A machine builder sells guarded packing cells to small battery plants from a catalogue. At the end of each line two people still lift 50 kg battery boxes off a conveyor and stack them on pallets. The builder wants a floor-standing palletizing robot arm, complete with box gripper, to take over that lift. The cell's fence and control cabinet exist already.

The boxes are 400 mm long, 170 to 185 mm wide and 200 mm high. They must stay level all the way and be set down close together. The conveyor and two pallets stand round the robot, with little room behind it. The hall is dry and heated. A failure of power, air or any drive element must drop neither arm nor box. Plant fitters do the service with ordinary tools.

| Item | Target or limit |
|---|---|
| Payload | one 50 kg box |
| Pallet | all of 1,200 x 800 mm, long side across the arm, deck 150 mm high |
| Stack height | at least 1,100 mm above the floor |
| Farthest pick | 1,900 mm from the robot's turning axis |
| Gap left between boxes | 10 mm at most |
| Turning | 300° in all, at 90°/s |
| Straight moves, in and out, up and down | 1 m/s |
| Turning body, without arm | within 550 mm of the axis |
| Foot | within 750 x 750 mm |
| Mass with gripper | 800 kg at most, for the plant's forklift |
| Tool face | ISO 9409-1-125-6-M10 |
| Supply | 400 V three-phase, air at 6 bar |
| Life | 5 million picks, two shifts |
| Volume | 100 a year |
| Cost to make, without cabinet | EUR 25,000 |

# The design

**1. What the arm really carries.** A gripper for a 50 kg box weighs about 37 kg, so the tool face sees 87 kg. A wrist with its drive adds about 19 kg. The end of the arm therefore carries 106 kg, or 1.04 kN.

**2. Two straight slides instead of a motor in each joint.**
- An arm with driven shoulder and elbow needs 1.04 kN x 1.9 m = 2.0 kN m at the shoulder before its own weight. That means two more large robot reducers, which would add much to the cost.
- A rigid beam sliding on a column sticks out 800 mm further behind when it draws in from 1,900 to 1,100 mm. The brief leaves little room behind for that.
- A pantograph avoids both. Pin A runs on a vertical slide and pin D on a level one, and the wrist pin moves as 6 D - 5 A. Reach and lift are separate, and a plumb load at the wrist puts no force on the reach screw.

The reach slide's 230 mm becomes 1,380 mm, and the lift slide's 260 mm becomes 1,300 mm. A ratio of 4 would multiply play less, but needs 1,300 / 3 = 433 mm of lift slide and a taller housing. The price of 6 is that any play at D is six times as large at the wrist.

**3. Screws, motors and what holds the arm up.** The load pulls A upward with 5 x 1.04 = 5.2 kN. The arm's own weight brings this to about 8 kN, an estimate.
- Lift: a 3 kW servo, a 1.5 to 1 belt and a 32 x 10 ball screw give 14.3 x 1.5 x 2π / 0.01 x 0.85 = 11.5 kN.
- Reach: 2 kW gives 7.6 kN. Accelerating 106 kg at 3 m/s² takes 6 x 106 x 3 = 1.9 kN.
- At 220 mm/s the motors turn at 1,980 of their 2,000 rpm.
- The belts let the motors lie beside the screws. In line, the reach motor would end beyond 344 + 215 = 559 mm from the axis.
- A belt can break, so each screw has its own brake: 22 N m x 2π / 0.01 = 13.8 kN. A sensor bearing counts the screw's own turns, so that the controller can compare them with the motor's.
- Each carriage runs on four size 25 blocks, rated 26.5 kN each.

**4. The waist.** Box, gripper and arm have about 650 kg m² at full reach, an estimate. The same 3 m/s² at the tool takes 650 x 3 / 2.17 = 900 N m, and reaches 90°/s in 1.1 s. A 2 kW servo, a belt and an 87 to 1 hollow reducer give 9.5 x 1.5 x 87 x 0.8 = 990 N m, and the reducer is rated at 980 N m. If the estimate proves low, the turn has to start more gently; the brief sets only its speed. A crossed roller bearing of 210 x 380 mm takes the tilting load. Cables rise through a 52 mm tube in the reducer and simply twist; slip rings for the three motors above would cost more and wear. Past the range, a pad meets a steel bar that bends and is then renewed.

**5. Keeping the box level without a fifth motor.** Two rods and a triangle at the elbow form two parallelograms, from the reach carriage to the wrist. The wrist can't tilt at any reach or height. A servo there would add a drive and hang its mass at the arm's end. Left- and right-hand threads let a fitter level the tool face by turning a rod.

**6. Links that carry 15 kN and resist twist.** The elbow pin is loaded most when the arm is out and high and the links lie only 39° apart: 6 x 1.04 / sin 39° = 9.9 kN. The forearm's weight and 0.3 g raise it to about 15 kN.
- At 100 a year, castings would need patterns and machining for each long link. Laser-cut S235 plate, welded into boxes, needs no patterns.
- The upper links have 12 mm sides, thick enough to be bored and tapped for the pins, and thin webs. A bulkhead closes the front link's box where its long fork begins, since every swing of the waist twists it.
- The rear link's webs run out along its sides in a curve of 30 mm radius, like the front link's bottom web. Cut straight across, their ends would have little fatigue margin by estimate, and a cracked rear link would drop the arm.
- The forearm is a box 120 mm wide, and 152 mm deep at the elbow.

**7. Pivots without play.** Plain bushes would wear, and the ratio would multiply that wear. Five pivots have preloaded pairs of 30 x 55 taper roller bearings in welded hubs, bored after welding. The pins are 42CrMo4. With 7.5 kN on each bearing and 34 mm to the fork's side, a 30 mm shank sees 255 N m / 2,650 mm³ = 96 MPa.

**8. A gripper that fits between boxes.** Two jaws that open would need room on both sides. Here one side is a fixed 5 mm stainless blade with 2 mm of rubber, next to the boxes already laid. Only the outer jaw moves, by 80 mm. Two 63 mm cylinders at 4 bar pull with 2,240 N. At a friction of 0.42 the two faces hold 2 x 2,240 x 0.42 = 1,880 N against a weight of 490 N. A two-coil valve and a check valve keep the jaw shut without power or air.

**9. Foot and housing.** Wrist, gripper and box alone tilt the robot with 1.04 kN x 2.17 m = 2.3 kN m. Its weight on half a 640 mm foot resists with about the same, so it can't stand free. Ballast would pass 800 kg; eight M20 anchors don't. The pedestal is a hollow column of 10 mm plate. The crowned side covers are vacuum-formed ABS, because injection tools don't pay at this volume.

**Making**
- Plates: laser-cut, bent where needed, and MAG-welded. Bearing seats and pin seats are machined afterwards.
- Slide beds and carriages: laser-cut and ground parallel. Each bed is squared on ground shims, then dowelled.
- Hubs, pins, sleeves and flanges: turned.
- Gripper frame and jaw: aluminium bar and plate, anodised.
- Bought: motors, reducers, bearings, rails, screws, belts, brakes, cylinders and valve.

**Assembly and service**
1. Fit reducer, waist motor, slewing bearing and hub to the pedestal, then the frame.
2. Lay the main cables on the bare frame.
3. Build both slides on the bench. Screw in the lift slide and add its motor and belt, then do the same with the reach slide.
4. Fit front link with coupler, then rear link, forearm, wrist and levelling rods.
5. Screw on the gripper, plug in the wrist's cable loop and close the covers.

The wrist loop wears first, so it unplugs at both ends. The five pivot hubs, the rail blocks, ball nuts and slewing bearing have grease nipples. Jack screws tension the belts. Greasing, tensioning and changing the loop take only hex keys, spanners, cutters and a grease gun.

**Check against the brief**

| Target | Verdict |
|---|---|
| 50 kg | met on drive force, with 11.5 kN on the lift against about 8; structure to be tested |
| Whole pallet | met: first-layer boxes can be set from about 1,050 to 1,840 mm; the far corner needs 1,780 with the near row at 1,100 |
| Stack 1,100 mm | met with a fifth layer, at 1,150: at the near row a box's top rises to about 1,300, so it can't pass over boxes already laid in that layer and must come in from the free side. The emptied blade's tip stays about 10 below the layer's top there, so for this layer the near row must stand at 1,140, where the tip clears by about 40 and the far corner needs 1,815 |
| Pick at 1,900 mm | met: 2,170; at 1,900 for boxes that stand at least 190 mm above the floor |
| Gap 10 mm | 7 by size, and about 8 with the blade bent; that leaves 2 for the robot's placing error, to be tested |
| 300° at 90°/s | met: 330°, and 90°/s at 15 x 87 x 1.5 = 1,958 of the motor's 2,000 rpm |
| 1 m/s | met: 1.32 in and out, 1.10 up and down |
| Body within 550 mm | met: under 491 |
| Foot 750 mm | met: 640 |
| 800 kg | about 695 by estimate; to be weighed |
| Tool face, supply | met: six M10 on a 125 mm circle; 400 V motors, cylinders on 4 of the 6 bar |
| Dry, heated hall | met: the steel parts made for it are painted, zinc-plated, blackened or stainless |
| Nothing drops | missed in part: with power or air off or a belt broken, arm and box are held by calculation, to be tested; nothing backs up a broken ball screw or nut, or a burst cylinder hose. Each slide needs a spring-applied clamp that holds its carriage without the screw and shuts when a new position sensor on the carriage shows that it no longer follows its motor; its force, on the lift 8 kN plus the shock of the catch, its room and its cost have to be worked out. Each cylinder needs a pilot-operated check valve screwed straight into its closing port; its room under the cylinder and the hose that opens it have to be worked out |
| 5 million picks | lift screw: (47.1 / 8)³ = 204 million turns, or 40 a pick, enough for 2 m of lifting and lowering (whether a pick stays within that depends on the conveyor's height, which the buyer has yet to give); rear link: not met until the welds of its webs are calculated; the rest to be tested |
| EUR 25,000 | not costed: parts and labour have to be priced before release |

Weak spots I accept:
- Lift shrinks to about 970 mm at full reach and 600 mm at a radius of 900, because padded stops guard three corners of the field.
- The links' slot in the housing is open, so the slides rely on their wipers.

Two others stay open:
- The open gripper passes the front cover by only about 5 mm at the least reach, and the limit switch trips 12 mm further in. The inner end of the reach and its switch must move out; no box is set nearer than 1,050 mm.
- The twisting cables have little fatigue margin by estimate, and need a long test. Before it, their twist must be calculated for 5 million picks; if they fall short, they need a longer free length between their clips.

The welds of the rear link's webs need a long test too, but I don't accept them on an estimate. A crack there would drop the arm, so they must be calculated for 5 million picks before that test.

The model that follows has neither the slides' clamps and carriage sensors nor the cylinders' check valves yet. Both hold up its release, and so does the calculation of those welds, because without them the arm or a box can fall.

design.py (build123d, millimetres) builds the pieces and their assembly, and ends with product, the parts list, where each made piece names the folder of its shop programs. Part 1 of 5:

FILE: design.py
"""Four-axis pantograph palletizer on its pedestal, with a blade-and-jaw box gripper.

Two ball-screw slides in the turning housing work the pantograph. Pins: A lift carriage to rear link, B rear link to coupler,
C rear link to forearm, D reach carriage to front link and coupler, E elbow, F wrist. F = 6 D - 5 A.
"""
import functools
import math
from contextlib import contextmanager

from build123d import *


# ---------------------------------------------------------------- screw holes (ISO 273 medium, DIN 974) and fits
# Screws are class 10.9 or better; all but those of covers and earth wires are set with medium threadlocker.
CLEAR = {3: 3.4, 4: 4.5, 5: 5.5, 6: 6.6, 8: 9, 10: 11, 12: 13.5, 16: 17.5, 20: 22}
COUNTERBORE = {5: (9.5, 5.5), 6: (11, 9), 8: (14, 9), 12: (20, 13)}
PITCH = {3: 0.5, 4: 0.7, 5: 0.8, 6: 1, 8: 1.25, 10: 1.5, 12: 1.75, 16: 2}
SLIP = 0.04  # comes off a shaft that slides into its bore
TIGHT, SNUG = 0.015, 0.03  # m5 on a shaft under a bearing's inner ring; P7 off the bore round its outer ring
WELD_PLAY = 0.3  # of a turned piece in a laser-cut hole
LEAD_IN = 0.5
DOWEL_M6, DOWEL_DEEP = 0.012, 12  # dowels are driven in lightly, and lie shut in between two blind holes
DIAMOND_HEADS = {6: (6, 1.5, 4.5), 8: (9, 2, 6)}  # of the diamond pins: length, land and waist
DIAMOND_PLAY = 0.02  # comes off that head, which then bears 0.04 each way in its distance from the round dowel or spigot
DIAMOND_P6, COLLAR_T, COLLAR_SEATS, COLLAR_DEEP = 0.02, 1.5, {6: 9, 8: 11}, 1.6  # the shank is pressed in up to a collar, which lies shut in between the two pieces
EDGE_BREAK = 0.3  # on the cut edges that a hand meets
FACED = 1  # depth of a seat that is milled into a welded plate
NIPPLE_DEEP, GUN_HOLE = 5.5, 18  # the thread of a grease nipple, M6, and the hole through which the gun reaches it


def polar(length, angle, start=(0, 0)):
    return start[0] + length * math.cos(math.radians(angle)), start[1] + length * math.sin(math.radians(angle))


def bolt_circle(diameter, count, first=0, centre=(0, 0)):
    return [polar(diameter / 2, first + k * 360 / count, centre) for k in range(count)]


def grid(xs, ys):
    return [(x, y) for x in xs for y in ys]


def both(*values):
    return [side * v for v in values for side in (-1, 1)]


# ---------------------------------------------------------------- pantograph and its pose; points are (x, z)
RATIO = 6
AB, BD = 200, 215
UPPER, FORE = (RATIO - 1) * AB, (RATIO - 1) * BD
A_X, D_Z = -170, 1195  # the lines on which the slides carry A and D
LINK_ANGLE, FORE_ANGLE, WAIST_ANGLE = 33, -49, 52
A_TO_D = polar(BD, FORE_ANGLE, polar(AB, LINK_ANGLE))
PIN_A, PIN_D = (A_X, D_Z - A_TO_D[1]), (A_X + A_TO_D[0], D_Z)
PIN_B, PIN_C = polar(AB, LINK_ANGLE, PIN_A), polar(AB + UPPER, LINK_ANGLE, PIN_A)
PIN_E = polar(UPPER, LINK_ANGLE, PIN_D)
PIN_F = polar(FORE, FORE_ANGLE, PIN_E)
REACH_MID, REACH_STROKE = 80, 230
LIFT_MID, LIFT_STROKE = 1185, 260
WAIST_SWING, WRIST_SWING = 165, 180
REAR_CRANK, FRONT_CRANK = (-90, 140), (60, 150)  # from D, E and F to the pins of the levelling rods

# ---------------------------------------------------------------- pedestal
FOOT, CHANNEL_H, CHANNEL_W, CHANNEL_T = 640, 80, 60, 6
ANCHOR_X, ANCHOR_OUT = 210, 34
FOOT_PLATE_T = 15
FOOT_TOP = CHANNEL_H + FOOT_PLATE_T
COLUMN, COLUMN_CHAMFER, COLUMN_T, COLUMN_BEND = 500, 75, 10, 10
TOP_Z, TOP_T = 775, 25
COLUMN_H = TOP_Z - TOP_T - FOOT_TOP
PANEL, PANEL_T, PANEL_Z, SERVICE_Z, PANEL_WINDOW = (280, 300), 4, 290, 595, (230, 250)  # connector plate, and the cover before the waist belt
PANEL_SCREWS = grid(both(128), (-138, 0, 138))
PANEL_SOCKETS, SOCKET_CUTOUT, SOCKET_SCREWS = [(-40, -30), (40, -30)], (36, 82), grid(both(16), both(51.5))
AIR_INLET, EARTH_STUD = (0, -55), (0, 70)
SEAT_OD, SEAT_ID, SEAT_T = 396, 310, 19
TOP_TOOLING = grid([212], both(30))  # under the neck; they hold the pedestal while its seat is milled
NECK_D, NECK_H, NECK_T = 460, 70, 3
TRUNK_BAR, TRUNK_BAR_Z = (40, 8), 170  # carries the lower clip of the twisting cables

# ---------------------------------------------------------------- waist
SLEW_ID, SLEW_OD, SLEW_H, SLEW_RACE = 210, 380, 40, 297
SLEW_INNER, SLEW_OUTER = bolt_circle(240, 16), bolt_circle(350, 16, 11.25)
SLEW_Z = TOP_Z - FACED + SEAT_T
TABLE_Z, TABLE_T = 859, 20
TABLE_TOP = TABLE_Z + TABLE_T
WAIST_HUB_D, WAIST_HUB_SPIGOT, WAIST_HUB_PILOT = 275, 20, 120
WAIST_HUB_T = TABLE_Z + FACED - SLEW_Z - SLEW_H
TABLE_SCREWS = bolt_circle(180, 12, 15)
REDUCER_BODY, REDUCER_FLANGE, REDUCER_FLANGE_T, REDUCER_DROP, REDUCER_BORE, WAIST_GEARING = 199, 250, 17, 60, 66, 87
REDUCER_SCREWS, OUTPUT_SCREWS, INPUT_SCREWS = bolt_circle(226, 12, 15), bolt_circle(150, 6, 30), bolt_circle(82, 6)
TUBE_OD, TUBE_ID, TUBE_L, TUBE_FLANGE, TUBE_SCREWS = 60, 52, 180, 88, bolt_circle(75, 3, 60)
OUTPUT_PILOT, OUTPUT_PILOT_L = 100, 5
# The waist's stop is a bar that bends and is then renewed: at 2.8 kN m it takes the 800 J of full load, reach and speed within 16 degrees.
STOP_R, STOP_T, STOP_W, STOP_TOP, STOP_FOOT, STOP_FOOT_Z, STOP_SCREWS = 210, 20, 40, 851, 64, (535, 725), grid([0], (560, 700))
DOG_X, DOG_T, DOG_LEAN, STOP_PAD = (195, 221), 25, 178 - WAIST_SWING, (25, 22, 8)  # a pad on the dog meets the bar squarely, 2 degrees past the range
SWITCH_D, SWITCH_L, SWITCH_GAP = 8, 60, 1  # all six limit switches: M8 x 1, sensing 2; the thread sets the gap
FLAG_D, FLAG_H, WAIST_FLAG_Z = 13, 8, 786  # the head of an M8 screw trips the switches of waist and reach
WAIST_TRIP = WAIST_SWING + 0.5 + math.degrees(math.asin(FLAG_D / 2 / STOP_R))
WAIST_SWITCHES = [polar(STOP_R, side * WAIST_TRIP) for side in (1, -1)]
ZERO_D, WAIST_ZERO, SLIDE_ZERO, WRIST_ZERO = 8, (-185, 185), (70, -52), (0, -56)  # a gauge pin through two reamed holes finds each axis's zero again

# ---------------------------------------------------------------- servo motors and belts (HTD 5M)
SERVO, SERVO_PILOT, SERVO_SHAFT, SERVO_SHAFT_L, SERVO_FLANGE_T = 130, 110, 22, 55, 12
SERVO_SCREWS = bolt_circle(145, 4, 45)
SERVO_2KW_L, SERVO_3KW_L = 215, 250
BELT_PITCH, BELT_W, BELT_LAND, PULLEY_HUB, PULLEY_W = 5, 25, 0.57, 8, 30
SMALL_TEETH, LARGE_TEETH, RING_TEETH = 32, 48, 72
WAIST_BELT, REACH_BELT, LIFT_BELT = 635, 615, 740
MOTOR_PLATE_T, LIFT_MOTOR_Y, REACH_MOTOR_Y = 10, -192, -197
TENSION, SLOT_WASHER_T, JACK, JACK_L = 10, 4, 20, 40  # the motors lie in slots, under thick washers; locked M6 screws in square posts jack the belts tight
PULLEY_GAP = SERVO_SHAFT_L - PULLEY_HUB - PULLEY_W  # from a motor's flange to its pulley


def belt_centres(length, teeth_1, teeth_2):
    free, step = length - (teeth_1 + teeth_2) * BELT_PITCH / 2, (teeth_2 - teeth_1) * BELT_PITCH / math.pi
    return (free + math.sqrt(free ** 2 - 2 * step ** 2)) / 4


WAIST_CENTRES = belt_centres(WAIST_BELT, LARGE_TEETH, RING_TEETH)
REACH_CENTRES, LIFT_CENTRES = (belt_centres(belt, SMALL_TEETH, LARGE_TEETH) for belt in (REACH_BELT, LIFT_BELT))
WAIST_PLATE, WAIST_POSTS, WAIST_POST_L, WAIST_JACK_Y = (134, 224), grid((-50, 40), both(88)), 91, 98
LIFT_PLATE, LIFT_POSTS = (196, 124), [(-82, -14), (82, -14), (82, 48)]

# ---------------------------------------------------------------- slide modules: x toward the pulley, z up from the rails' seat
FLOATING_X, RAIL_L = {"lift": 220, "reach": 200}, {"lift": 480, "reach": 450}
BED_END, BED_W, BED_T, BED_SLOT, BED_NECK, BED_TAIL = 230, 250, 19, 86, (35, 58), 55  # neck and tail lie behind the floating support's face
BED_SCREW_Y, SHIM, SHIM_T, SHIM_X, SHIM_PITCH = 114, (64, 20), 4, 190, 22
BED_SCREWS, BED_DOWELS, SHIMS = (grid(both(*xs), both(BED_SCREW_Y)) for xs in ((SHIM_X - SHIM_PITCH, SHIM_X), [SHIM_X + SHIM_PITCH], [SHIM_X]))
RAIL_Y, RAIL_W, RAIL_H, RAIL_PITCH, RAIL_SINK = 85, 23, 22, 60, 9
RAIL_DOWELS, RAIL_DOWEL_DEEP = grid((-180, 0, 180), [-RAIL_Y - RAIL_W / 2 - 3]), 7  # the right rail is pushed against these; the left one follows it
BLOCK_L, BLOCK_W, BLOCK_H, BLOCK_X, BLOCK_SCREWS = 84, 48, 40, 44, grid(both(17.5), both(17.5))
BLOCKS = grid(both(BLOCK_X), both(RAIL_Y))
CARRIAGE_L, CARRIAGE_T = 184, 19
CARRIAGE_TOP = BLOCK_H + CARRIAGE_T
CARRIAGE_SCREWS = [(x + u, y + v) for x, y in BLOCKS for u, v in BLOCK_SCREWS]
SCREW_D, SCREW_LEAD, SCREW_Z, JOURNAL, DRIVE_END = 32, 10, -2, 25, 20
NUT_D, NUT_L, NUT_FLANGE, NUT_FLANGE_T, NUT_FLATS = 50, 90, 80, 12, 62
NUT_SCREWS = [polar(32.5, a) for a in (0, 45, 135, 180, 225, 315)]  # DIN 69051-5
BRACKET_L, BRACKET_W, BRACKET_LOW = 58, 84, -35
NUT_X = -BRACKET_L / 2 - NUT_FLANGE_T
NUT_NIPPLE_X = NUT_X + NUT_FLANGE_T / 2
BRACKET_SCREWS, BRACKET_DOWELS = grid(both(19), both(34)), grid([0], both(34))
SUPPORT_X, SUPPORT_H, SUPPORT_EARS, SUPPORT_SCREW_Y, FIXED_L, FLOATING_L = 190, 76, 120, 51.5, 40, 20
FIXED_SCREWS, FIXED_DOWELS, FLOATING_SCREWS = (grid(xs, both(SUPPORT_SCREW_Y)) for xs in ((9, 31), [20], [10]))
THRUST_OD, THRUST_W = 62, 34
THRUST_PROUD = 0.5  # the outer rings stand out of their support, so that they are clamped
LOCKNUT_X = SUPPORT_X + FIXED_L + THRUST_PROUD
FLOAT_OD, FLOAT_W, FLOAT_SINK = 52, 21, 2  # a sensor bearing, which counts the screw's own turns
THREAD_END = LOCKNUT_X - THRUST_W
PULLEY_X = 264
SCREW_TIP = PULLEY_X + PULLEY_HUB + PULLEY_W - 1  # short of the pulley's face, so that the end screw clamps pulley and brake hub against the shoulder
BRAKE_D, BRAKE_L, BRAKE_FLANGE_T, BRAKE_GAP, BRAKE_HUB_X, BRAKE_SCREWS = 80, 26, 10, 0.3, 238, bolt_circle(90, 4, 45)  # on each screw: it holds the arm if the belt breaks or is off
TRIP = 2  # from the range's end to the switch; the buffers follow at 9 on the reach, and on the lift at 14 as the arm sinks and 6 as it rises
BUFFER, BUFFER_L, BRACKET_BUFFER_L, STRIKER_T = (NUT_D + 4, SUPPORT_H), 25, 12, 2
REACH_FLAG = (-55, 52)
REACH_SWITCHES = [(REACH_FLAG[0] + x, REACH_FLAG[1]) for x in both(REACH_STROKE / 2 + TRIP + FLAG_D / 2)]
REACH_SEAT, LIFT_SEAT = 975, -290
LUG_Y, LUG_T, LUG_FOOT, LUG_R, LUG_BASE, LUG_SCREW_X = 96, 29, 25, 36, 60, 80
LUG_DOWEL_X = 44
LUG_SCREWS, LUG_DOWELS = (grid(both(x), both(LUG_Y + LUG_T / 2)) for x in (LUG_SCREW_X, LUG_DOWEL_X))
REACH_LUG_H, LIFT_LUG_H = D_Z - REACH_SEAT - CARRIAGE_TOP, A_X - LIFT_SEAT - CARRIAGE_TOP
POST_SCREWS, POST_DOWELS, TOOLING_HOLES = [(-20, -50), (20, -50), (0, -95)], grid([0], (-45, -140)), grid(both(34), [-44])
REACH_MOTOR_Z = REACH_SEAT + SCREW_Z + math.sqrt(REACH_CENTRES ** 2 - REACH_MOTOR_Y ** 2)
LIFT_MOTOR_X = LIFT_SEAT + SCREW_Z + math.sqrt(LIFT_CENTRES ** 2 - LIFT_MOTOR_Y ** 2)
LIFT_MOTOR_Z = LIFT_MID - PULLEY_X + PULLEY_GAP
LIFT_POST_L = LIFT_MOTOR_Z - MOTOR_PLATE_T - TABLE_TOP
REACH_BELT_ANGLE = math.degrees(math.acos(REACH_MOTOR_Y / REACH_CENTRES))

# ---------------------------------------------------------------- welded frame
TABLE_W = 438
RIB_T, RIB_H, RIB_ARCHES, RIB_TAIL, BELT_ARCH = 20, REACH_SEAT - BED_T - SHIM_T - TABLE_TOP, (15, 190), (-196, 6), ((-245, -118), 37)
BACK_T, BACK_Y, BACK_TOP = 20, (54, 162), 1420
BACK_X = LIFT_SEAT - BED_T - SHIM_T
SIDE_FRAME_Y, SIDE_FRAME_T, SIDE_FRAME_FRONT, SENSOR_HOLE = 150, 12, -198, (-262, 1485)
FRONT_X, FRONT_TOP = REACH_MID + PULLEY_X - PULLEY_GAP, 1142
TIE_Z, TIE_NOSE, TIE_EAR = (1195, 1240), 390, (262, 1122)
LIFT_SWITCHES = [(LIFT_SEAT + BLOCK_H + CARRIAGE_T / 2, LIFT_MID - x) for x in both((LIFT_STROKE + CARRIAGE_L) / 2 + TRIP)]
BELT_NOTCH, MOTOR_NOTCH = 50, 40
BELT_HATCH, HATCH_SCREWS = [(-329, 73), (-329, -73), (-170, -217), (-43, -217), (-43, -142), (-150, -142), (-232, -60), (-232, 73)], grid([-285], both(62)) + [(-153, -205), (-200, -170)]
GUARD_T, GUARD_Z, GUARD_OUT, GUARD_HALF, GUARD_SCREWS = 2, (1018, 1116), 51, (255, 224), grid(both(70), [1072])

# ---------------------------------------------------------------- padded stops at three corners of the field
CUSHION_T = 8
REST_AT, REST_TILT, REST_BAR, REST_PAD, REST_SCREWS = (350, 1191.5), 19, (40, 25), (36, 190), both(10)  # out and down: under the front link
BACK_PAD = (22, 170)  # in and up: on the lift carriage, behind the rear link
HEEL_TIP, HEEL_T, HEEL_Y = (100, -30, 15), 25, -22.5  # in and down: the coupler's heel meets a post on the reach carriage
HEEL_STOP_X, HEEL_STOP_H, HEEL_PAD, HEEL_SCREWS = (-75, -49.5, 52), 76, (30, HEEL_T), grid(both(38), [HEEL_Y])

# ---------------------------------------------------------------- covers; the outline runs (x, z) from the front's foot over the top
HOUSING = [(337, 850), (399, 925), (399, 1185), (50, 1550), (-288, 1550), (-350, 1385), (-350, 900), (-334, 850)]
FACETS = [125, 85, 80, 50, 48, 48, 85, 143]  # how far the facet behind each edge of the outline runs in
HOOD_W, HOOD_T, HOOD_BEND = 458, 2, 10
SLOT_Y, REAR_NOTCH, TOP_SEAM = (-112, 145), 1435, -245
COVER_OUT, COVER_CREASE, COVER_RIM, COVER_T, COVER_R, COVER_TUCK = 286, 238, 221, 4, 16, 5  # tucked in with 2.4 of play a side
CROWN_Z, CROWN_R, COVER_DRAFT = 1200, 1700, 2
NAME_PANEL, NAME_PANEL_AT, NAME_PANEL_DEEP = (300, 90), (10, 1135), 4
SIDE_POSTS, FRONT_POSTS, REAR_POSTS = [(-250, 1040), (-250, 1180), (280, 1140)], grid(both(100), (942, 1128)), grid(both(140), (950, 1340))
FRONT_STANDOFF, REAR_STANDOFF = 60, 15
TOP_SCREWS = grid((-265, -222), both(SIDE_FRAME_Y + SIDE_FRAME_T / 2))
LINER_LOW, LINER_STEP = 1245, (-115, 1445)

# ---------------------------------------------------------------- links: x from the lower pin; rows are (x, half width outside)
LINK_H, LINK_T, LINK_BEND, WEB_T, FORK = 110, 12, 20, 4, 84
FRONT_ROWS = [(-LINK_H / 2, FORK), (170, FORK), (250, 100), (685, 100), (745, 76), (795, 76), (845, FORK), (UPPER + LINK_H / 2, FORK)]
REAR_ROWS = [(-LINK_H / 2, FORK), (520, FORK), (600, 64), (940, 64), (990, FORK), (AB + UPPER + LINK_H / 2, FORK)]
FRONT_WEB, REAR_TOP_WEB, REAR_LOW_WEB = (0, 770), (40, 1130), (380, 1015)
WEB_NOTCH = (190, 104)  # for the coupler; beside it the front link's webs run on to pin D
BULKHEAD_X = 750  # shuts the front link's box at the root of its long fork
HORN_END, HORN_TIP, HORN_R = 792, 3, 30  # the end of the front link's bottom web; it and the rear link's webs run out along each side in a curve
FRONT_NECK = 2 * (min(half for _, half in FRONT_ROWS) - LINK_T)
WEB_WINDOW, WEB_WINDOW_AT = (150, 50), (560, 35)  # the harness leaves the front link here
FORE_W, FORE_T, TAIL_R, ELBOW_R, TIP_R = 120, 5, 52, 76, 48
COUPLER_R, COUPLER_WAIST, COUPLER_T, COUPLER_Y = 45, 60, 10, 35

# ---------------------------------------------------------------- pivots: z along the pin
CAP_Z, CAP_SEAT, CAP_D, CAP_T, CAP_SCREWS = FORK - FACED, 68, 64, 10, bolt_circle(52, 3, 90)
HUB_D, HUB_HALF, HUB_BORE = 76, 62, 47
PIN_SEAT, PIN_NECK, PIN_END = 40, 30, -75
PIN_FIT = PIN_NECK - 0.01  # g5: the pin is pushed through its cones by hand, and its screw clamps them
TAPER_OD, TAPER_T, TAPER_CUP, CUP_Z, SEAL_Z, SEAL_W = 55, 17, 13, 35, 54, 7  # 32006
CONE_Z = CUP_Z + TAPER_T
TRUNNION_Z, TRUNNION_OD, TRUNNION_W, TRUNNION_COLLAR, TRUNNION_LIP = 98, 52, 20.6, 32, 44  # 3205
TRUNNION_END = TRUNNION_Z + TRUNNION_W
CRANK_Y, CRANK_T, CRANK_R = LUG_Y + LUG_T, 12, 24
TRIANGLE_HUB, TRIANGLE_PILOT, TRIANGLE_SCREWS = 82, 76, bolt_circle(64, 3, 90)
ROD_OD, ROD_ID, ROD_START, ROD_TAP = 22, 14, 38, 40
BALL_W, BALL_D, BALL_SPACER, SHOULDER_L = 21, 28.5, 4, 20
ROD_Y = CRANK_Y - BALL_SPACER - BALL_W / 2

# ---------------------------------------------------------------- wrist: from pin F
WRIST_X, WRIST_T, WRIST_EAR_R, WRIST_PEAK, WRIST_LIP, WRIST_SKIRT = 150, 8, 40, (128, 120), 5, -95
WRIST_SIDE = 108  # height of the wall where it starts to curve
WRIST_LUG_FEET = [(65, 30), (125, 88)]  # centres of the two corners with which the lug lies on the left ear
BOSS_D, BOSS_SPIGOT = 78, 71
POT_Z, POT_D, POT_FLOOR, POT_BORE = (-140, -70), 136, -122, 122
GEAR_PILOT, GEAR_FLANGE, GEAR_FLANGE_T, GEAR_OUTPUT, GEAR_TOP, WRIST_GEARING = 90, 118, 8, 63, -40, 80
GEAR_SCREWS, (GEAR_DOWEL, *GEAR_OUTPUT_SCREWS) = bolt_circle(109, 8, 22.5), bolt_circle(50, 8)  # ISO 9409-1-50-7-M6
SMALL_SERVO, SMALL_SERVO_L, SMALL_PILOT, SMALL_SHAFT, SMALL_SCREWS = 80, 135, 70, 19, bolt_circle(90, 4, 45)
TOOL_Z, TOOL_D, TOOL_T, TOOL_RECESS = -166, 160, 23, 80  # ISO 9409-1-125-6-M10
TOOL_SCREWS, TOOL_DOWEL = bolt_circle(125, 6), (0, 62.5)
STRAP_W, STRAP_T, STRAP_BACK = 36, 6, 44

# ---------------------------------------------------------------- gripper: z from the tool flange
# A thin blade on the +x side stays still against the boxes already laid. The jaw's own sizes run the other way: x outward on the -x side.
HEAD, HEAD_T = (440, 310), 12
BEAM_W, BEAM_H, LONG_L, LONG_X, CROSS_L, CROSS_Y = 40, 30, 620, 200, 560, 215
HEAD_SCREWS, BEAM_SCREWS = grid(both(LONG_X), both(125)), grid(both(LONG_X), both(CROSS_Y - 10, CROSS_Y + 10))
JAW_RAIL_L, JAW_RAIL_X = 260, 150
JAW_X, JAW_CLOSE, JAW_OPEN, JAW_T, JAW_Z, JAW_EAR, PAD_T = 115, 55, 25, 15, (-300, -150), (100, 44), 8  # 144 to 224 from the blade, for boxes 154 to 204 wide
HANGER_T, HANGER_BEND = 8, 12
HANGER_NOSE, HANGER_NOSE_H = 18, 24  # above the box, the hanger reaches in under the inner block
JAW_BLOCKS = [(JAW_CLOSE - JAW_OPEN) / 2 + x for x in both(BLOCK_X)]  # from the rail's middle: a pair takes the jaw's tilting moment
JAW_RAIL_Z = -HEAD_T - 2 * BEAM_H
HANGER_X, HANGER_Y, HANGER_TOP, HANGER_WINDOW = (JAW_X - 5, 255), 265, JAW_RAIL_Z - BLOCK_H, (75, 100)
JAW_BOLTS = grid([JAW_X + JAW_T / 2], range(JAW_Z[0] + 15, JAW_Z[1], 30))
BLADE_X, BLADE_T, BLADE_L, BLADE_TOP, FACING_T, BLADE_BEAM_W = 94, 5, 484, -110, 2, 50
BLADE_SCREWS, BLADE_BOLTS = grid(both(35, 105, 175), [BLADE_TOP - 11]), grid(both(15), both(CROSS_Y))
BLADE_BEAM_X = BLADE_X + BLADE_T + BLADE_BEAM_W / 2
CYLINDER_BORE, CYLINDER, CYLINDER_L, CYLINDER_Y, CYLINDER_Z, CYLINDER_COLLAR, CYLINDER_NOSE = 63, 75, 201, 115, -68, 45, 37  # ISO 15552
CYLINDER_SCREWS = grid(both(28.25), both(28.25))
ROD_FLOAT = 0.5  # two nuts, locked against each other, leave the jaw this play, so that it puts no side load on the piston rod
CYLINDER_X = JAW_X - ROD_FLOAT - JAW_CLOSE - CYLINDER_NOSE
MOUNT_T, MOUNT_W, MOUNT_SCREW_Y = 20, 80, 15
TRAY, TRAY_T, TRAY_Y, TRAY_CORNER = (440, 96), 6, -282, 22
TRAY_SCREWS = grid(both(LONG_X), (-14, 32))
VALVES, VALVES_X, VALVE_SCREWS = (150, 70, 90), 95, grid(both(62), [-22])
BOX, BOX_X, BOX_WALL, LID_T = (140, 80, 36), -100, 4, 3
LID_SCREWS, BOX_SCREWS = grid(both(63), both(33)), grid(both(48), [26])
BOARD, BOARD_T, BOARD_Z, BOARD_SCREWS = (56, 64), 1.6, 11, grid(both(23), both(27))
BOX_PORTS, BOX_PORT_Z = [(1, 12.5), (1, -15.5), (-1, 11), (-1, -14)], 18  # end of the box, y

# ---------------------------------------------------------------- harness clips: bore, and from the bundle's axis to the screw and to the seat
TRUNK_BORE, MOTORS_BORE, LOOP_BORE, ARM_BORE, WRIST_BORE, SWITCHES_BORE, RISER_BORE = 32, 22, 22, 18, 13, 13, 8
CLIPS = {32: (25, 19), 22: (19, 14), 18: (17, 12), 13: (15, 9.5), 8: (12, 7)}
TABLE_CLIPS = {"trunk": (TRUNK_BORE, (116, 0), 0), "loop": (LOOP_BORE, (60, 200), 180), "motors": (MOTORS_BORE, (90, -185), 180), "switches": (SWITCHES_BORE, (-40, 155), 180)}  # bore, place, heading
CLIP_SEAT_T = 5  # the least plate that is tapped for a clip
FRAME_EARTH, LINK_EARTH, FORE_EARTH = (205, 204), (650, -10), (320, -54)  # earth screws, each on a spot left bare of paint
TOOTHED_T, RING_T = {5: 0.6, 6: 0.7}, 0.8  # the toothed washers bite through the paint at each earth point
CARRIAGE_ARM, CARRIAGE_ARM_Z = (46, 105), 1075
RISER_CLIP, LINK_CLIP_IN, LINK_CLIP_OUT, FORE_CLIP = (-225, 1290), (235, 0), (740, 52), (250, 0)
WRIST_TAB, WRIST_TAB_Z, TAB_CLIP, LUG_CLIP, MOTOR_CLIP = (42, 30, 6), -22, 14, ((136, 96), -70), (86, 142)
HEAD_CLIP = ((105, -144), -40)  # flat on the gripper, where it passes 89 under the level forearm


def clip_screw(bore, place, heading):
    """A clip's screw lies to the left of the bundle's heading."""
    return polar(CLIPS[bore][0], heading + 90, place)


# ================================================================ features that many pieces share
LOW = (Align.CENTER, Align.CENTER, Align.MIN)
HIGH = (Align.CENTER, Align.CENTER, Align.MAX)
CUT = Mode.SUBTRACT


def top(z):
    return Plane.XY.offset(z)


def holes(plane, points, d, depth):
    """Holes that go into the piece against the plane's normal; along it if depth is negative."""
    with Locations(plane), Locations(*points):
        Cylinder(d / 2, abs(depth), align=HIGH if depth > 0 else LOW, mode=CUT)


def counterbored(plane, points, size, depth):
    holes(plane, points, CLEAR[size], depth)
    holes(plane, points, COUNTERBORE[size][0], math.copysign(COUNTERBORE[size][1], depth))


def diamond_places(points):
    """Of the holes for pairs of pins, the first half take the round dowels and the second the diamond pins."""
    return points[len(points) // 2:]


def collar_seats(plane, points, d):
    holes(plane, diamond_places(points), COLLAR_SEATS[d], COLLAR_DEEP)


def lead_in(plane, centre, d):
    """Chamfers the mouth of a bore."""
    with Locations(plane), Locations(centre):
        Cone(d / 2, d / 2 + LEAD_IN, LEAD_IN, align=HIGH, mode=CUT)


def outline(points, radius=0, plane=Plane.XY):
    """A closed outline, its corners rounded."""
    if sum(a[0] * b[1] - a[1] * b[0] for a, b in zip(points, points[1:] + points[:1])) < 0:
        points = points[::-1]
    with BuildSketch(plane) as sketch:
        Polygon(*points, align=None)
        if radius:
            fillet(sketch.vertices(), radius)
    return sketch.sketch


def half_section(*corners):
    """The section of a turned piece from corners (diameter, z); a third number chamfers that corner."""
    spots, points = [Vector(c[0] / 2, c[1]) for c in corners], []
    for k, corner in enumerate(corners):
        ways = [(spots[(k + step) % len(spots)] - spots[k]).normalized() for step in (-1, 1)]
        points += [spots[k] + way * corner[2] for way in ways] if len(corner) > 2 else [spots[k]]
    return outline([(p.X, p.Y) for p in points], plane=Plane.XZ)


def ring_section(bore, outside, z0, z1):
    return half_section((bore, z0), (outside, z0), (outside, z1), (bore, z1))


def tangent_angle(a, b):
    """Direction from the centres of circles a and b, (x, y, r), to their common tangent on the right of a to b."""
    return math.degrees(math.atan2(b[1] - a[1], b[0] - a[0]) - math.acos((a[2] - b[2]) / math.dist(a[:2], b[:2])))


def wrapped(*circles, plane=Plane.XY):
    """The outline drawn tight round circles (x, y, r), given anticlockwise."""
    after = circles[1:] + circles[:1]
    angles = [tangent_angle(a, b) for a, b in zip(circles, after)]
    with BuildSketch(plane) as sketch:
        with BuildLine():
            for k, (a, b) in enumerate(zip(circles, after)):
                CenterArc(a[:2], a[2], angles[k - 1], (angles[k] - angles[k - 1]) % 360)
                Line(polar(a[2], angles[k], a), polar(b[2], angles[k], b))
        make_face()
    return sketch.sketch


def bends(path, thickness, radius):
    """For a sheet that lies to the left of path: each bend's centre, the heading before it, its angle and its inner radius."""
    found = []
    for a, b, c in zip(path, path[1:], path[2:]):
        before, after = (math.degrees(math.atan2(q[1] - p[1], q[0] - p[0])) for p, q in ((a, b), (b, c)))
        angle = (after - before + 180) % 360 - 180
        reach = radius + thickness * (angle > 0)
        start = polar(-reach * math.tan(math.radians(abs(angle)) / 2), before, b)
        found.append((polar(reach, before + math.copysign(90, angle), start), before, angle, radius))
    return found


def bent_section(path, thickness, radius, plane=Plane.XY):
    """The section of a bent sheet, one face of which follows path; the metal lies to its left."""
    folds = bends(path, thickness, radius)
    with BuildSketch(plane) as sketch:
        with BuildLine():
            for depth in (0, thickness):
                here = first = polar(depth, folds[0][1] + 90, path[0])
                for centre, heading, angle, _ in folds:
                    r, start = radius + (thickness - depth if angle > 0 else depth), heading - math.copysign(90, angle)
                    arc = [polar(r, start + angle * share, centre) for share in (0, 0.5, 1)]
                    Line(here, arc[0])
                    ThreePointArc(*arc)
                    here = arc[2]
                last = polar(depth, heading + angle + 90, path[-1])
                Line(here, last)
            Line(path[0], first)
            Line(path[-1], last)
        make_face()
    return sketch.sketch


def span(x, y, radius=0, plane=Plane.XY):
    """A rectangle between two x and two y."""
    return outline([(x[0], y[0]), (x[1], y[0]), (x[1], y[1]), (x[0], y[1])], radius, plane)


def panel(size, radius=0, at=(0, 0), plane=Plane.XY):
    return span([at[0] + v for v in both(size[0] / 2)], [at[1] + v for v in both(size[1] / 2)], radius, plane)


def octagon(across, corner, plane=Plane.XY):
    a, b = across / 2, across / 2 - corner
    return outline([(a, -b), (a, b), (b, a), (-b, a), (-a, b), (-a, -b), (-b, -a), (b, -a)], min(corner / 4, 18), plane)


def slots(points, width, angle):
    """Slots in which a motor is drawn away to tension its belt, or a switch is set."""
    with BuildSketch() as sketch:
        with Locations(*points):
            SlotCenterToCenter(TENSION, width, rotation=angle)
    return sketch.sketch


def rail_holes(length):
    count = int((length - 16) // RAIL_PITCH) + 1
    return [(k - (count - 1) / 2) * RAIL_PITCH for k in range(count)]


UP = (0, 0, 1)


# ================================================================ pedestal
def make_foot_channel():
    """Along x, its back on y = 0, mitred at both ends."""
    back = FOOT / 2 - CHANNEL_W
    with BuildPart() as channel:
        extrude(outline([(-back, 0), (back, 0), (FOOT / 2, CHANNEL_W), (-FOOT / 2, CHANNEL_W)]), CHANNEL_H / 2, both=True)
        extrude(span(both(FOOT), (CHANNEL_T, FOOT)), CHANNEL_H / 2 - CHANNEL_T, both=True, mode=CUT)
        holes(top(0), grid(both(ANCHOR_X), [ANCHOR_OUT]), CLEAR[20], CHANNEL_H)  # M20 floor anchors
    return channel.part


def make_foot_plate():
    with BuildPart() as plate:
        extrude(panel((FOOT - 12, FOOT - 12), 10), FOOT_PLATE_T)
        extrude(octagon(COLUMN - 2 * COLUMN_T - 6, COLUMN_CHAMFER), FOOT_PLATE_T, mode=CUT)  # the waist motor goes in here
    return plate.part


def column_path():
    """Half the column, from the middle of one chamfer to the middle of the opposite one."""
    a, b, m = COLUMN / 2, COLUMN / 2 - COLUMN_CHAMFER, (COLUMN - COLUMN_CHAMFER) / 2
    return [(m, -m), (a, -b), (a, b), (b, a), (-b, a), (-m, m)]


def make_column_shell():
    with BuildPart() as shell:
        extrude(bent_section(column_path(), COLUMN_T, COLUMN_BEND), COLUMN_H, dir=UP)
    return shell.part


def make_hatch_shell():
    with BuildPart() as shell:
        add(make_column_shell())
        for z in (PANEL_Z, SERVICE_Z):
            wall = Plane((COLUMN / 2, 0, z - FOOT_TOP), (0, 1, 0), (1, 0, 0))
            extrude(panel(PANEL_WINDOW, 20, plane=wall), -COLUMN_T, mode=CUT)
            holes(wall, PANEL_SCREWS, 6, COLUMN_T)
    return shell.part


def make_service_cover():
    with BuildPart() as cover:
        extrude(panel(PANEL, 10), PANEL_T)
        holes(top(PANEL_T), PANEL_SCREWS, CLEAR[6], PANEL_T)
    return cover.part


def make_top_plate():
    with BuildPart() as plate:
        extrude(octagon(COLUMN, COLUMN_CHAMFER), TOP_T)
        face = top(TOP_T)
        holes(face, [(0, 0)], SEAT_OD + 1, FACED)
        holes(face, [(0, 0)], REDUCER_BODY, TOP_T)
        lead_in(top(TOP_T - FACED), (0, 0), REDUCER_BODY)
        holes(face, SLEW_OUTER, 12, TOP_T)
        holes(face, REDUCER_SCREWS, 10, TOP_T)
        extrude(panel((STOP_T + 6, STOP_FOOT + 2), 1, (1 - STOP_R, 0)), TOP_T, mode=CUT)
        holes(face, [WAIST_ZERO], ZERO_D, TOP_T)  # H7
        holes(face, WAIST_SWITCHES + TOP_TOOLING, 8, TOP_T)
    return plate.part


def make_seat_ring():
    """Lifts the slewing bearing over the reducer's flange; ground to suit, so that the hub lands on bearing and reducer together."""
    with BuildPart() as ring:
        revolve(ring_section(SEAT_ID, SEAT_OD, 0, SEAT_T))
        holes(top(SEAT_T), SLEW_OUTER, CLEAR[12], SEAT_T)
    return ring.part


def make_neck():
    """Rolled from strip, its seam welded."""
    with BuildPart() as neck:
        revolve(ring_section(NECK_D - 2 * NECK_T, NECK_D, 0, NECK_H))
        holes(Plane.YZ, [(0, SLEW_Z + SLEW_H / 2 - TOP_Z)], GUN_HOLE, -NECK_D)
    return neck.part


def make_stop_bar():
    """y is the height."""
    half = [(STOP_FOOT / 2, STOP_FOOT_Z[0]), (STOP_FOOT / 2, STOP_FOOT_Z[1] - 15), (STOP_W / 2, STOP_FOOT_Z[1]), (STOP_W / 2, STOP_TOP)]
    with BuildPart() as bar:
        with BuildSketch() as side:
            add(outline(half + [(-x, y) for x, y in half[::-1]]))
            fillet([v for v in side.vertices() if STOP_FOOT_Z[0] + 1 < v.Y < STOP_TOP - 1], 20)
        extrude(amount=STOP_T)
        holes(top(STOP_T), STOP_SCREWS, CLEAR[16], STOP_T)
    return bar.part


def make_stop_seat():
    with BuildPart() as seat:
        extrude(span(both(STOP_FOOT / 2), STOP_FOOT_Z), STOP_T)
        holes(top(STOP_T), STOP_SCREWS, 16, STOP_T)
    return seat.part


DOG_FACE = Plane((*polar(STOP_W / 2 + STOP_PAD[2], DOG_LEAN - 90), 0), (*polar(1, DOG_LEAN), 0), (*polar(1, DOG_LEAN + 90), 0))


def make_stop_dog():
    """Hangs under the turntable; z = 0 is its middle."""
    with BuildPart() as dog:
        extrude(span(DOG_X, (0, STOP_W)), DOG_T / 2, both=True)
        split(bisect_by=DOG_FACE, keep=Keep.BOTTOM)
        mirror(about=Plane.XZ)
        holes(top(DOG_T / 2), [(STOP_R, 0)], 8, DOG_T)
    return dog.part


def make_stop_pad():
    with BuildPart() as pad:
        Box(*STOP_PAD, align=LOW)
    return pad.part


def make_trunk_bar():
    with BuildPart() as bar:
        extrude(panel((COLUMN - 2 * COLUMN_T, TRUNK_BAR[0])), TRUNK_BAR[1])
        holes(top(TRUNK_BAR[1]), [clip_screw(TRUNK_BORE, (0, 0), 90)], 5, TRUNK_BAR[1])
    return bar.part


def make_connector_plate():
    with BuildPart() as plate:
        add(make_service_cover())
        face = top(PANEL_T)
        holes(face, [EARTH_STUD], CLEAR[6], PANEL_T)
        holes(face, [AIR_INLET], 14.5, PANEL_T)
        for x, y in PANEL_SOCKETS:  # cut-outs for size 16B bulkhead housings
            extrude(panel(SOCKET_CUTOUT, 3, (x, y)), PANEL_T, mode=CUT)
            holes(face, [(x + u, y + v) for u, v in SOCKET_SCREWS], 4, PANEL_T)
    return plate.part


# ================================================================ waist
def make_waist_hub():
    """Centres slewing bearing and turntable on the reducer; z = 0 lies on the bearing's inner ring."""
    t, spigot, pilot, nose = WAIST_HUB_T, SLEW_ID - SLIP, WAIST_HUB_PILOT - 3 * SLIP, -WAIST_HUB_SPIGOT - OUTPUT_PILOT_L
    with BuildPart() as hub:
        revolve(half_section((TUBE_OD, nose, 1), (OUTPUT_PILOT - SLIP, nose, 1), (OUTPUT_PILOT - SLIP, -WAIST_HUB_SPIGOT), (spigot, -WAIST_HUB_SPIGOT, 1), (spigot, 0),
                             (WAIST_HUB_D, 0, 1), (WAIST_HUB_D, t, 1), (pilot, t), (pilot, t + 6, 1), (TUBE_OD, t + 6, 1)))
        counterbored(top(t), SLEW_INNER, 12, t)
        counterbored(top(t), OUTPUT_SCREWS, 12, t + WAIST_HUB_SPIGOT)
        holes(top(t), TABLE_SCREWS, 12, t + WAIST_HUB_SPIGOT)
        holes(top(t + 6), [(0, 0)], TUBE_FLANGE + 2, 30)  # the cables bend away in this well
        holes(top(t - 24), TUBE_SCREWS, 5, t - nose)
    return hub.part


def make_cable_tube():
    with BuildPart() as tube:
        revolve(half_section((TUBE_ID, -TUBE_L, 1.5), (TUBE_OD - 0.2, -TUBE_L, 1), (TUBE_OD - 0.2, 0), (TUBE_FLANGE, 0), (TUBE_FLANGE, 6, 1), (TUBE_ID, 6, 4)))
        holes(top(6), TUBE_SCREWS, CLEAR[5], 6)
    return tube.part


def spacer(length, outside=20, bore=CLEAR[8]):
    with BuildPart() as post:
        revolve(half_section((bore, 0), (outside, 0, LEAD_IN), (outside, length, LEAD_IN), (bore, length)))
    return post.part


def motor_post(length):
    with BuildPart() as post:
        Cylinder(10, length, align=LOW)
        holes(top(length), [(0, 0)], 8, 22)
    return post.part


def make_waist_post():
    return motor_post(WAIST_POST_L)


def make_lift_post():
    return motor_post(LIFT_POST_L)


JACK_Z = {"Waist": WAIST_POST_L + MOTOR_PLATE_T / 2, "Lift": LIFT_POST_L + MOTOR_PLATE_T / 2, "Reach": 8}


def jack_post(name):
    """Its screw pushes along x."""
    with BuildPart() as post:
        Box(JACK, JACK, JACK_Z[name] + 8, align=LOW)
        holes(Plane.YZ.offset(JACK / 2), [(0, JACK_Z[name])], 6, JACK)
    return post.part


def make_waist_jack():
    return jack_post("Waist")


def make_lift_jack():
    return jack_post("Lift")


def make_reach_jack():
    return jack_post("Reach")


def motor_plate(shape, posts):
    with BuildPart() as plate:
        extrude(shape, MOTOR_PLATE_T)
        holes(top(MOTOR_PLATE_T), [(0, 0)], SERVO_PILOT + 0.5, MOTOR_PLATE_T)
        holes(top(MOTOR_PLATE_T), SERVO_SCREWS, 8, MOTOR_PLATE_T)
        extrude(slots(posts, CLEAR[8], 0), MOTOR_PLATE_T, mode=CUT)
    return plate.part


def make_waist_motor_plate():
    return motor_plate(panel(WAIST_PLATE, 6), WAIST_POSTS)


def make_lift_motor_plate():
    """One corner is cut away for the side frame."""
    x, y = (size / 2 for size in LIFT_PLATE)
    return motor_plate(outline([(-x, -y), (x, -y), (x, y), (-SERVO / 2, y), (-x, 10)], 6), LIFT_POSTS)


# ================================================================ welded frame
def make_turntable():
    with BuildPart() as table:
        extrude(span((BACK_X, FRONT_X), both(TABLE_W / 2), 25), TABLE_T)
        face = top(TABLE_T)
        holes(top(0), [(0, 0)], WAIST_HUB_D + 1, -FACED)
        holes(face, [(0, 0)], WAIST_HUB_PILOT, TABLE_T)
        lead_in(-top(FACED), (0, 0), WAIST_HUB_PILOT)
        holes(face, TABLE_SCREWS, CLEAR[12], TABLE_T)
        holes(face, [WAIST_ZERO], ZERO_D, TABLE_T)  # H7
        extrude(panel((2 * BELT_NOTCH, 2 * BELT_NOTCH), 30, (LIFT_SEAT + SCREW_Z, 0)), TABLE_T, mode=CUT)  # the lift belt goes on and off through these two notches
        extrude(span([LIFT_MOTOR_X + x for x in both(MOTOR_NOTCH)], (-TABLE_W, LIFT_MOTOR_Y + MOTOR_NOTCH), 30), TABLE_T, mode=CUT)
        holes(face, HATCH_SCREWS, 6, TABLE_T)
        holes(face, [clip_screw(*clip) for clip in TABLE_CLIPS.values()] + [FRAME_EARTH], 5, TABLE_T)
    return table.part


def make_rib():
    """Runs from back plate to front plate, under the reach bed; y is up. The harness and the lift belt pass through its arches."""
    step_x, tail = RIB_TAIL[0], RIB_H - RIB_TAIL[1]
    with BuildPart() as rib:
        extrude(outline([(BACK_X, 0), (FRONT_X, 0), (FRONT_X, RIB_H), (step_x + RIB_TAIL[1], RIB_H), (step_x, tail), (BACK_X, tail)]), RIB_T)
        for x in RIB_ARCHES:
            extrude(panel((100, 84), 20, (x, 0)), RIB_T, mode=CUT)
        extrude(span(BELT_ARCH[0], both(BELT_ARCH[1]), 6), RIB_T, mode=CUT)
        for points, depth in ((BED_SCREWS, 20), (BED_DOWELS, DOWEL_DEEP)):
            holes(Plane.XZ.offset(-RIB_H), [(REACH_MID + x, RIB_T / 2) for x, y in points if y > 0], 8, -depth)
    return rib.part


def make_back_plate():
    """One of two that carry the lift bed; x is across the robot, y is the height."""
    with BuildPart() as plate:
        extrude(span(BACK_Y, (TABLE_Z, BACK_TOP)), BACK_T)
        holes(top(BACK_T), [(y, LIFT_MID - x) for x, y in BED_SCREWS + BED_DOWELS if y > 0], 8, BACK_T)
        holes(top(BACK_T), [p for p in REAR_POSTS if p[0] > 0], 6, BACK_T)
    return plate.part


def make_side_frame():
    roof = HOUSING[3][1] - HOOD_T
    with BuildPart() as frame:
        extrude(outline([(BACK_X, TABLE_TOP), (SIDE_FRAME_FRONT, TABLE_TOP), (SIDE_FRAME_FRONT, roof), (-276, roof), (BACK_X, BACK_TOP)]), SIDE_FRAME_T)
        holes(top(SIDE_FRAME_T), SIDE_POSTS[:2], 6, SIDE_FRAME_T)
        holes(top(SIDE_FRAME_T), [clip_screw(RISER_BORE, RISER_CLIP, 90)], 5, SIDE_FRAME_T)
        holes(top(SIDE_FRAME_T), [SENSOR_HOLE], 24, SIDE_FRAME_T)
        extrude(slots(LIFT_SWITCHES, CLEAR[SWITCH_D], 90), SIDE_FRAME_T, mode=CUT)
        holes(Plane.XZ.offset(-roof), [(x, SIDE_FRAME_T / 2) for x, y in TOP_SCREWS if y > 0], 6, -14)
    return frame.part


def make_front_plate():
    """Carries the reach motor and the front cover; x is across the robot, y is the height."""
    edge, motor, half, screw = REACH_MOTOR_Y - SERVO / 2 - 2, (REACH_MOTOR_Y, REACH_MOTOR_Z), BACK_Y[1], REACH_SEAT + SCREW_Z
    with BuildPart() as plate:
        extrude(outline([(-180, TABLE_Z), (half, TABLE_Z), (half, FRONT_TOP), (-half - 10, FRONT_TOP), (edge, REACH_MOTOR_Z + 70), (edge, REACH_MOTOR_Z - 51), (edge + 10, REACH_MOTOR_Z - 65)]), MOTOR_PLATE_T)
        extrude(span((-45, 54), (screw - 45, 2 * FRONT_TOP), 8), MOTOR_PLATE_T, mode=CUT)
        extrude(span((0, 115), (screw - 15, screw + 15), 10), MOTOR_PLATE_T, mode=CUT)  # for the brake's plug
        extrude(slots([motor], SERVO_PILOT + 0.5, REACH_BELT_ANGLE), MOTOR_PLATE_T, mode=CUT)
        extrude(slots([(motor[0] + x, motor[1] + y) for x, y in SERVO_SCREWS], CLEAR[8], REACH_BELT_ANGLE), MOTOR_PLATE_T, mode=CUT)
        holes(top(MOTOR_PLATE_T), FRONT_POSTS + GUARD_SCREWS, 6, MOTOR_PLATE_T)
    return plate.part


REST_BOLTS = [polar(x, REST_TILT, polar(CUSHION_T + REST_BAR[1] / 2, REST_TILT - 90, REST_AT)) for x in REST_SCREWS]

def make_tie_bar():
    """Closes the frame from a side frame to the front plate, and carries the rest bar."""
    (low, high), (ear_x, ear_z) = TIE_Z, TIE_EAR
    with BuildPart() as bar:
        extrude(outline([(SIDE_FRAME_FRONT, high), (SIDE_FRAME_FRONT, low), (ear_x - 40, low), (ear_x, low - 40), (ear_x, ear_z), (FRONT_X, ear_z), (FRONT_X, FRONT_TOP),
                         (TIE_NOSE, FRONT_TOP), (TIE_NOSE, high - 60), (TIE_NOSE - 60, high)]), SIDE_FRAME_T)
        holes(top(SIDE_FRAME_T), SIDE_POSTS[2:], 6, SIDE_FRAME_T)
        holes(top(SIDE_FRAME_T), REST_BOLTS, CLEAR[10], SIDE_FRAME_T)
    return bar.part


def make_rest_bar():
    with BuildPart() as bar:
        Box(*REST_BAR, 2 * SIDE_FRAME_Y)
        for side in both(1):
            holes(top(side * SIDE_FRAME_Y), grid(REST_SCREWS, [0]), 10, side * 24)
    return bar.part


def cushion(size):
    with BuildPart() as pad:
        Box(*size, CUSHION_T, align=LOW)
    return pad.part


def make_rest_pad():
    return cushion(REST_PAD)


def make_back_pad():
    return cushion(BACK_PAD)


def make_heel_pad():
    return cushion(HEEL_PAD)


def make_heel_stop():
    """y is up from the carriage."""
    back, face, toe = HEEL_STOP_X
    with BuildPart() as stop:
        extrude(outline([(back, 0), (toe, 0), (toe, LUG_FOOT), (face, LUG_FOOT), (face, HEEL_STOP_H), (back, HEEL_STOP_H)], 2), HEEL_T / 2, both=True)
        holes(Plane.XZ, [(x, 0) for x, _ in HEEL_SCREWS], CLEAR[12], LUG_FOOT)
    return stop.part


def make_belt_hatch():
    """Shuts the notches under the lift belt's pulleys."""
    with BuildPart() as hatch:
        extrude(outline(BELT_HATCH, 6), GUARD_T)
        holes(top(GUARD_T), HATCH_SCREWS, CLEAR[6], GUARD_T)
    return hatch.part


GUARD_PATH = [(GUARD_OUT, GUARD_Z[1]), (0, GUARD_Z[1]), (0, GUARD_Z[0])]


def make_belt_guard():
    """Roofs the reach belt, under the links' slot; x forward from the front plate, y the height, z toward the robot's right."""
    rear, front = GUARD_HALF
    half = [(0, rear), (12, rear), (GUARD_OUT, front)]
    with BuildPart() as guard:
        extrude(bent_section(GUARD_PATH, GUARD_T, GUARD_T), rear, both=True)
        extrude(outline(half + [(x, -z) for x, z in half[::-1]], plane=Plane.XZ), -FRONT_TOP, mode=Mode.INTERSECT)
        extrude(span((0, GUARD_Z[1] - 12), (-REACH_MOTOR_Y - SERVO / 2 - TENSION / 2, 2 * rear), 5, Plane.YZ), GUARD_T, mode=CUT)  # clear of the motor's nuts
        holes(Plane.YZ, [(z, y) for y, z in GUARD_SCREWS], CLEAR[6], -GUARD_T)
    return guard.part


# ================================================================ slide module
def support_screws(name):
    return [(SUPPORT_X + x, y) for x, y in FIXED_SCREWS] + [(-FLOATING_X[name] - x, y) for x, y in FLOATING_SCREWS]


def bed_rail_screws(name):
    return grid([BED_END - RAIL_L[name] / 2 + x for x in rail_holes(RAIL_L[name])], both(RAIL_Y))


SUPPORT_DOWELS = [(SUPPORT_X + x, y) for x, y in FIXED_DOWELS]


def slide_bed(name, switches=()):
    """The slot narrows behind the floating support, which butts on its shoulders when the buffer is struck."""
    face = -FLOATING_X[name]
    with BuildPart() as bed:
        extrude(span((face - BED_TAIL, BED_END), both(BED_W / 2), 5), -BED_T)
        extrude(span((face - FLOATING_L, 2 * BED_END), both(BED_SLOT / 2), 0.8), -BED_T, mode=CUT)
        extrude(span((face - BED_NECK[0], 0), both(BED_NECK[1] / 2), 5), -BED_T, mode=CUT)
        holes(top(0), bed_rail_screws(name), 6, BED_T)
        holes(top(0), [*support_screws(name), *switches], 8, BED_T)
        holes(top(0), SUPPORT_DOWELS, 8, DOWEL_DEEP)  # H7
        collar_seats(top(0), SUPPORT_DOWELS, 8)
        holes(top(0), BED_DOWELS + [SLIDE_ZERO], 8, BED_T)  # H7
        holes(top(0), RAIL_DOWELS, 6, RAIL_DOWEL_DEEP + 1)  # H7
        counterbored(top(0), BED_SCREWS, 8, BED_T)
    return bed.part


def make_lift_bed():
    return slide_bed("lift")


def make_reach_bed():
    return slide_bed("reach", REACH_SWITCHES)


def make_bed_shim():
    """Four lie under each bed, ground to suit the welded frame, so that the bed lies flat and square to the waist."""
    with BuildPart() as shim:
        extrude(panel(SHIM, 2), SHIM_T)
        holes(top(SHIM_T), grid((-SHIM_PITCH, 0, SHIM_PITCH), [0]), CLEAR[8], SHIM_T)
    return shim.part


def make_carriage():
    with BuildPart() as carriage:
        extrude(panel((CARRIAGE_L, BED_W), 5), CARRIAGE_T)
        face = top(CARRIAGE_T)
        counterbored(face, CARRIAGE_SCREWS, 6, CARRIAGE_T)
        counterbored(face, BRACKET_SCREWS, 8, CARRIAGE_T)
        holes(top(0), BRACKET_DOWELS, 8, -DOWEL_DEEP)  # H7
        holes(face, LUG_DOWELS, 8, DOWEL_DEEP)  # H7
        collar_seats(face, LUG_DOWELS, 8)
        holes(face, [SLIDE_ZERO], ZERO_D, CARRIAGE_T)  # H7
        holes(face, LUG_SCREWS + HEEL_SCREWS, 12, CARRIAGE_T)
        holes(face, [REACH_FLAG], 8, CARRIAGE_T)
        holes(face, [(NUT_NIPPLE_X, 0)], GUN_HOLE, CARRIAGE_T)
    return carriage.part


def make_nut_bracket():
    end = Plane.YZ.offset(-BRACKET_L / 2)
    with BuildPart() as bracket:
        extrude(panel((BRACKET_L, BRACKET_W), plane=top(BRACKET_LOW)), BLOCK_H - BRACKET_LOW)
        holes(end, [(0, SCREW_Z)], NUT_D, -BRACKET_L)
        lead_in(Plane((-BRACKET_L / 2, 0, SCREW_Z), z_dir=(-1, 0, 0)), (0, 0), NUT_D)
        holes(end, [(y, SCREW_Z + z) for y, z in NUT_SCREWS], 8, -18)
        holes(top(BLOCK_H), BRACKET_SCREWS, 8, 15)
        holes(top(BLOCK_H), BRACKET_DOWELS, 8, DOWEL_DEEP)  # H7
        collar_seats(top(BLOCK_H), BRACKET_DOWELS, 8)
    return bracket.part


def screw_support(length, screws, bore):
    """Hangs in the bed's slot by two ears; x = 0 is the face toward the nut."""
    roof = SCREW_Z + SUPPORT_H / 2
    with BuildPart() as support:
        extrude(panel((BRACKET_W, SUPPORT_H), at=(0, SCREW_Z), plane=Plane.YZ), length)
        extrude(span(both(SUPPORT_EARS / 2), (0, roof), plane=Plane.YZ), length)
        holes(Plane.YZ, [(0, SCREW_Z)], bore, -length)
        counterbored(top(roof), screws, 8, roof)
    return support.part


def make_fixed_support():
    face = Plane((FIXED_L, 0, SCREW_Z), (0, 1, 0), (1, 0, 0))
    with BuildPart() as support:
        add(screw_support(FIXED_L, FIXED_SCREWS, THRUST_OD - 10))
        holes(face, [(0, 0)], THRUST_OD, THRUST_W - THRUST_PROUD)
        lead_in(face, (0, 0), THRUST_OD)
        holes(face, BRAKE_SCREWS, 5, 13)
        holes(top(0), FIXED_DOWELS, 8, -DOWEL_DEEP)  # H7
    return support.part


def make_floating_support():
    with BuildPart() as support:
        add(screw_support(FLOATING_L, FLOATING_SCREWS, FLOAT_OD))
        lead_in(Plane.YZ.offset(FLOATING_L), (0, SCREW_Z), FLOAT_OD)
    return support.part


def stroke_buffer(length):
    """A rubber ring on a support's face; the nut's body passes through it."""
    with BuildPart() as buffer:
        revolve(ring_section(*BUFFER, 0, length))
    return buffer.part


def make_stroke_buffer():
    return stroke_buffer(BUFFER_L)


def make_bracket_buffer():
    """Lengthens the buffer at the reach slide's fixed end, where the nut's bracket meets it."""
    return stroke_buffer(BRACKET_BUFFER_L)


def make_striker_ring():
    """Faces the buffer at the floating end with steel, where the nut's screw heads meet it."""
    return stroke_buffer(STRIKER_T)


def lug(height, tapped_holes):
    """Slides over a trunnion bearing, H7; the pin is the z axis, the foot lies at y = -height, z = 0 is the inner face."""
    shoulder = LUG_FOOT - height
    flank = polar(LUG_R, tangent_angle((LUG_BASE, shoulder, 0), (0, 0, LUG_R)))
    with BuildPart() as block:
        with BuildSketch() as side:
            with BuildLine():
                Polyline((-flank[0], flank[1]), (-LUG_BASE, shoulder), (-CARRIAGE_L / 2, shoulder), (-CARRIAGE_L / 2, -height), (CARRIAGE_L / 2, -height), (CARRIAGE_L / 2, shoulder), (LUG_BASE, shoulder), flank)
                ThreePointArc(flank, (0, LUG_R), (-flank[0], flank[1]))
            make_face()
            fillet([v for v in side.vertices() if abs(abs(v.X) - LUG_BASE) < 0.01], 11)
        extrude(amount=LUG_T, dir=UP)
        holes(top(0), [(0, 0)], TRUNNION_LIP, -LUG_T)
        holes(top(0), [(0, 0)], TRUNNION_OD, LUG_Y - TRUNNION_END)
        lead_in(-Plane.XY, (0, 0), TRUNNION_OD)
        holes(Plane.XZ.offset(height), grid(both(LUG_SCREW_X), [LUG_T / 2]), CLEAR[12], LUG_FOOT)
        holes(Plane.XZ.offset(height), grid(both(LUG_DOWEL_X), [LUG_T / 2]), 8, DOWEL_DEEP - 2)  # H7
        holes(top(LUG_T), tapped_holes, 8, LUG_T)
    return block.part


def make_reach_lug():
    with BuildPart() as block:
        add(lug(REACH_LUG_H, POST_SCREWS))
        holes(top(LUG_T), POST_DOWELS, 10, DOWEL_DEEP)  # H7
    return block.part


def make_lift_lug():
    return lug(LIFT_LUG_H, TOOLING_HOLES)


def make_rod_post():
    """Stands on the left reach lug; the origin is pin D."""
    with BuildPart() as post:
        extrude(wrapped((*POST_DOWELS[1], 16), (16, -45, 20), (*REAR_CRANK, CRANK_R - 4)), CRANK_T, dir=UP)
        holes(top(CRANK_T), POST_SCREWS, CLEAR[8], CRANK_T)
        holes(top(CRANK_T), POST_DOWELS, 10, CRANK_T)  # H7; the dowels take the rod's moment, 5.2 kN each at 490 N m
        holes(top(CRANK_T), [REAR_CRANK], 12, CRANK_T)
    return post.part
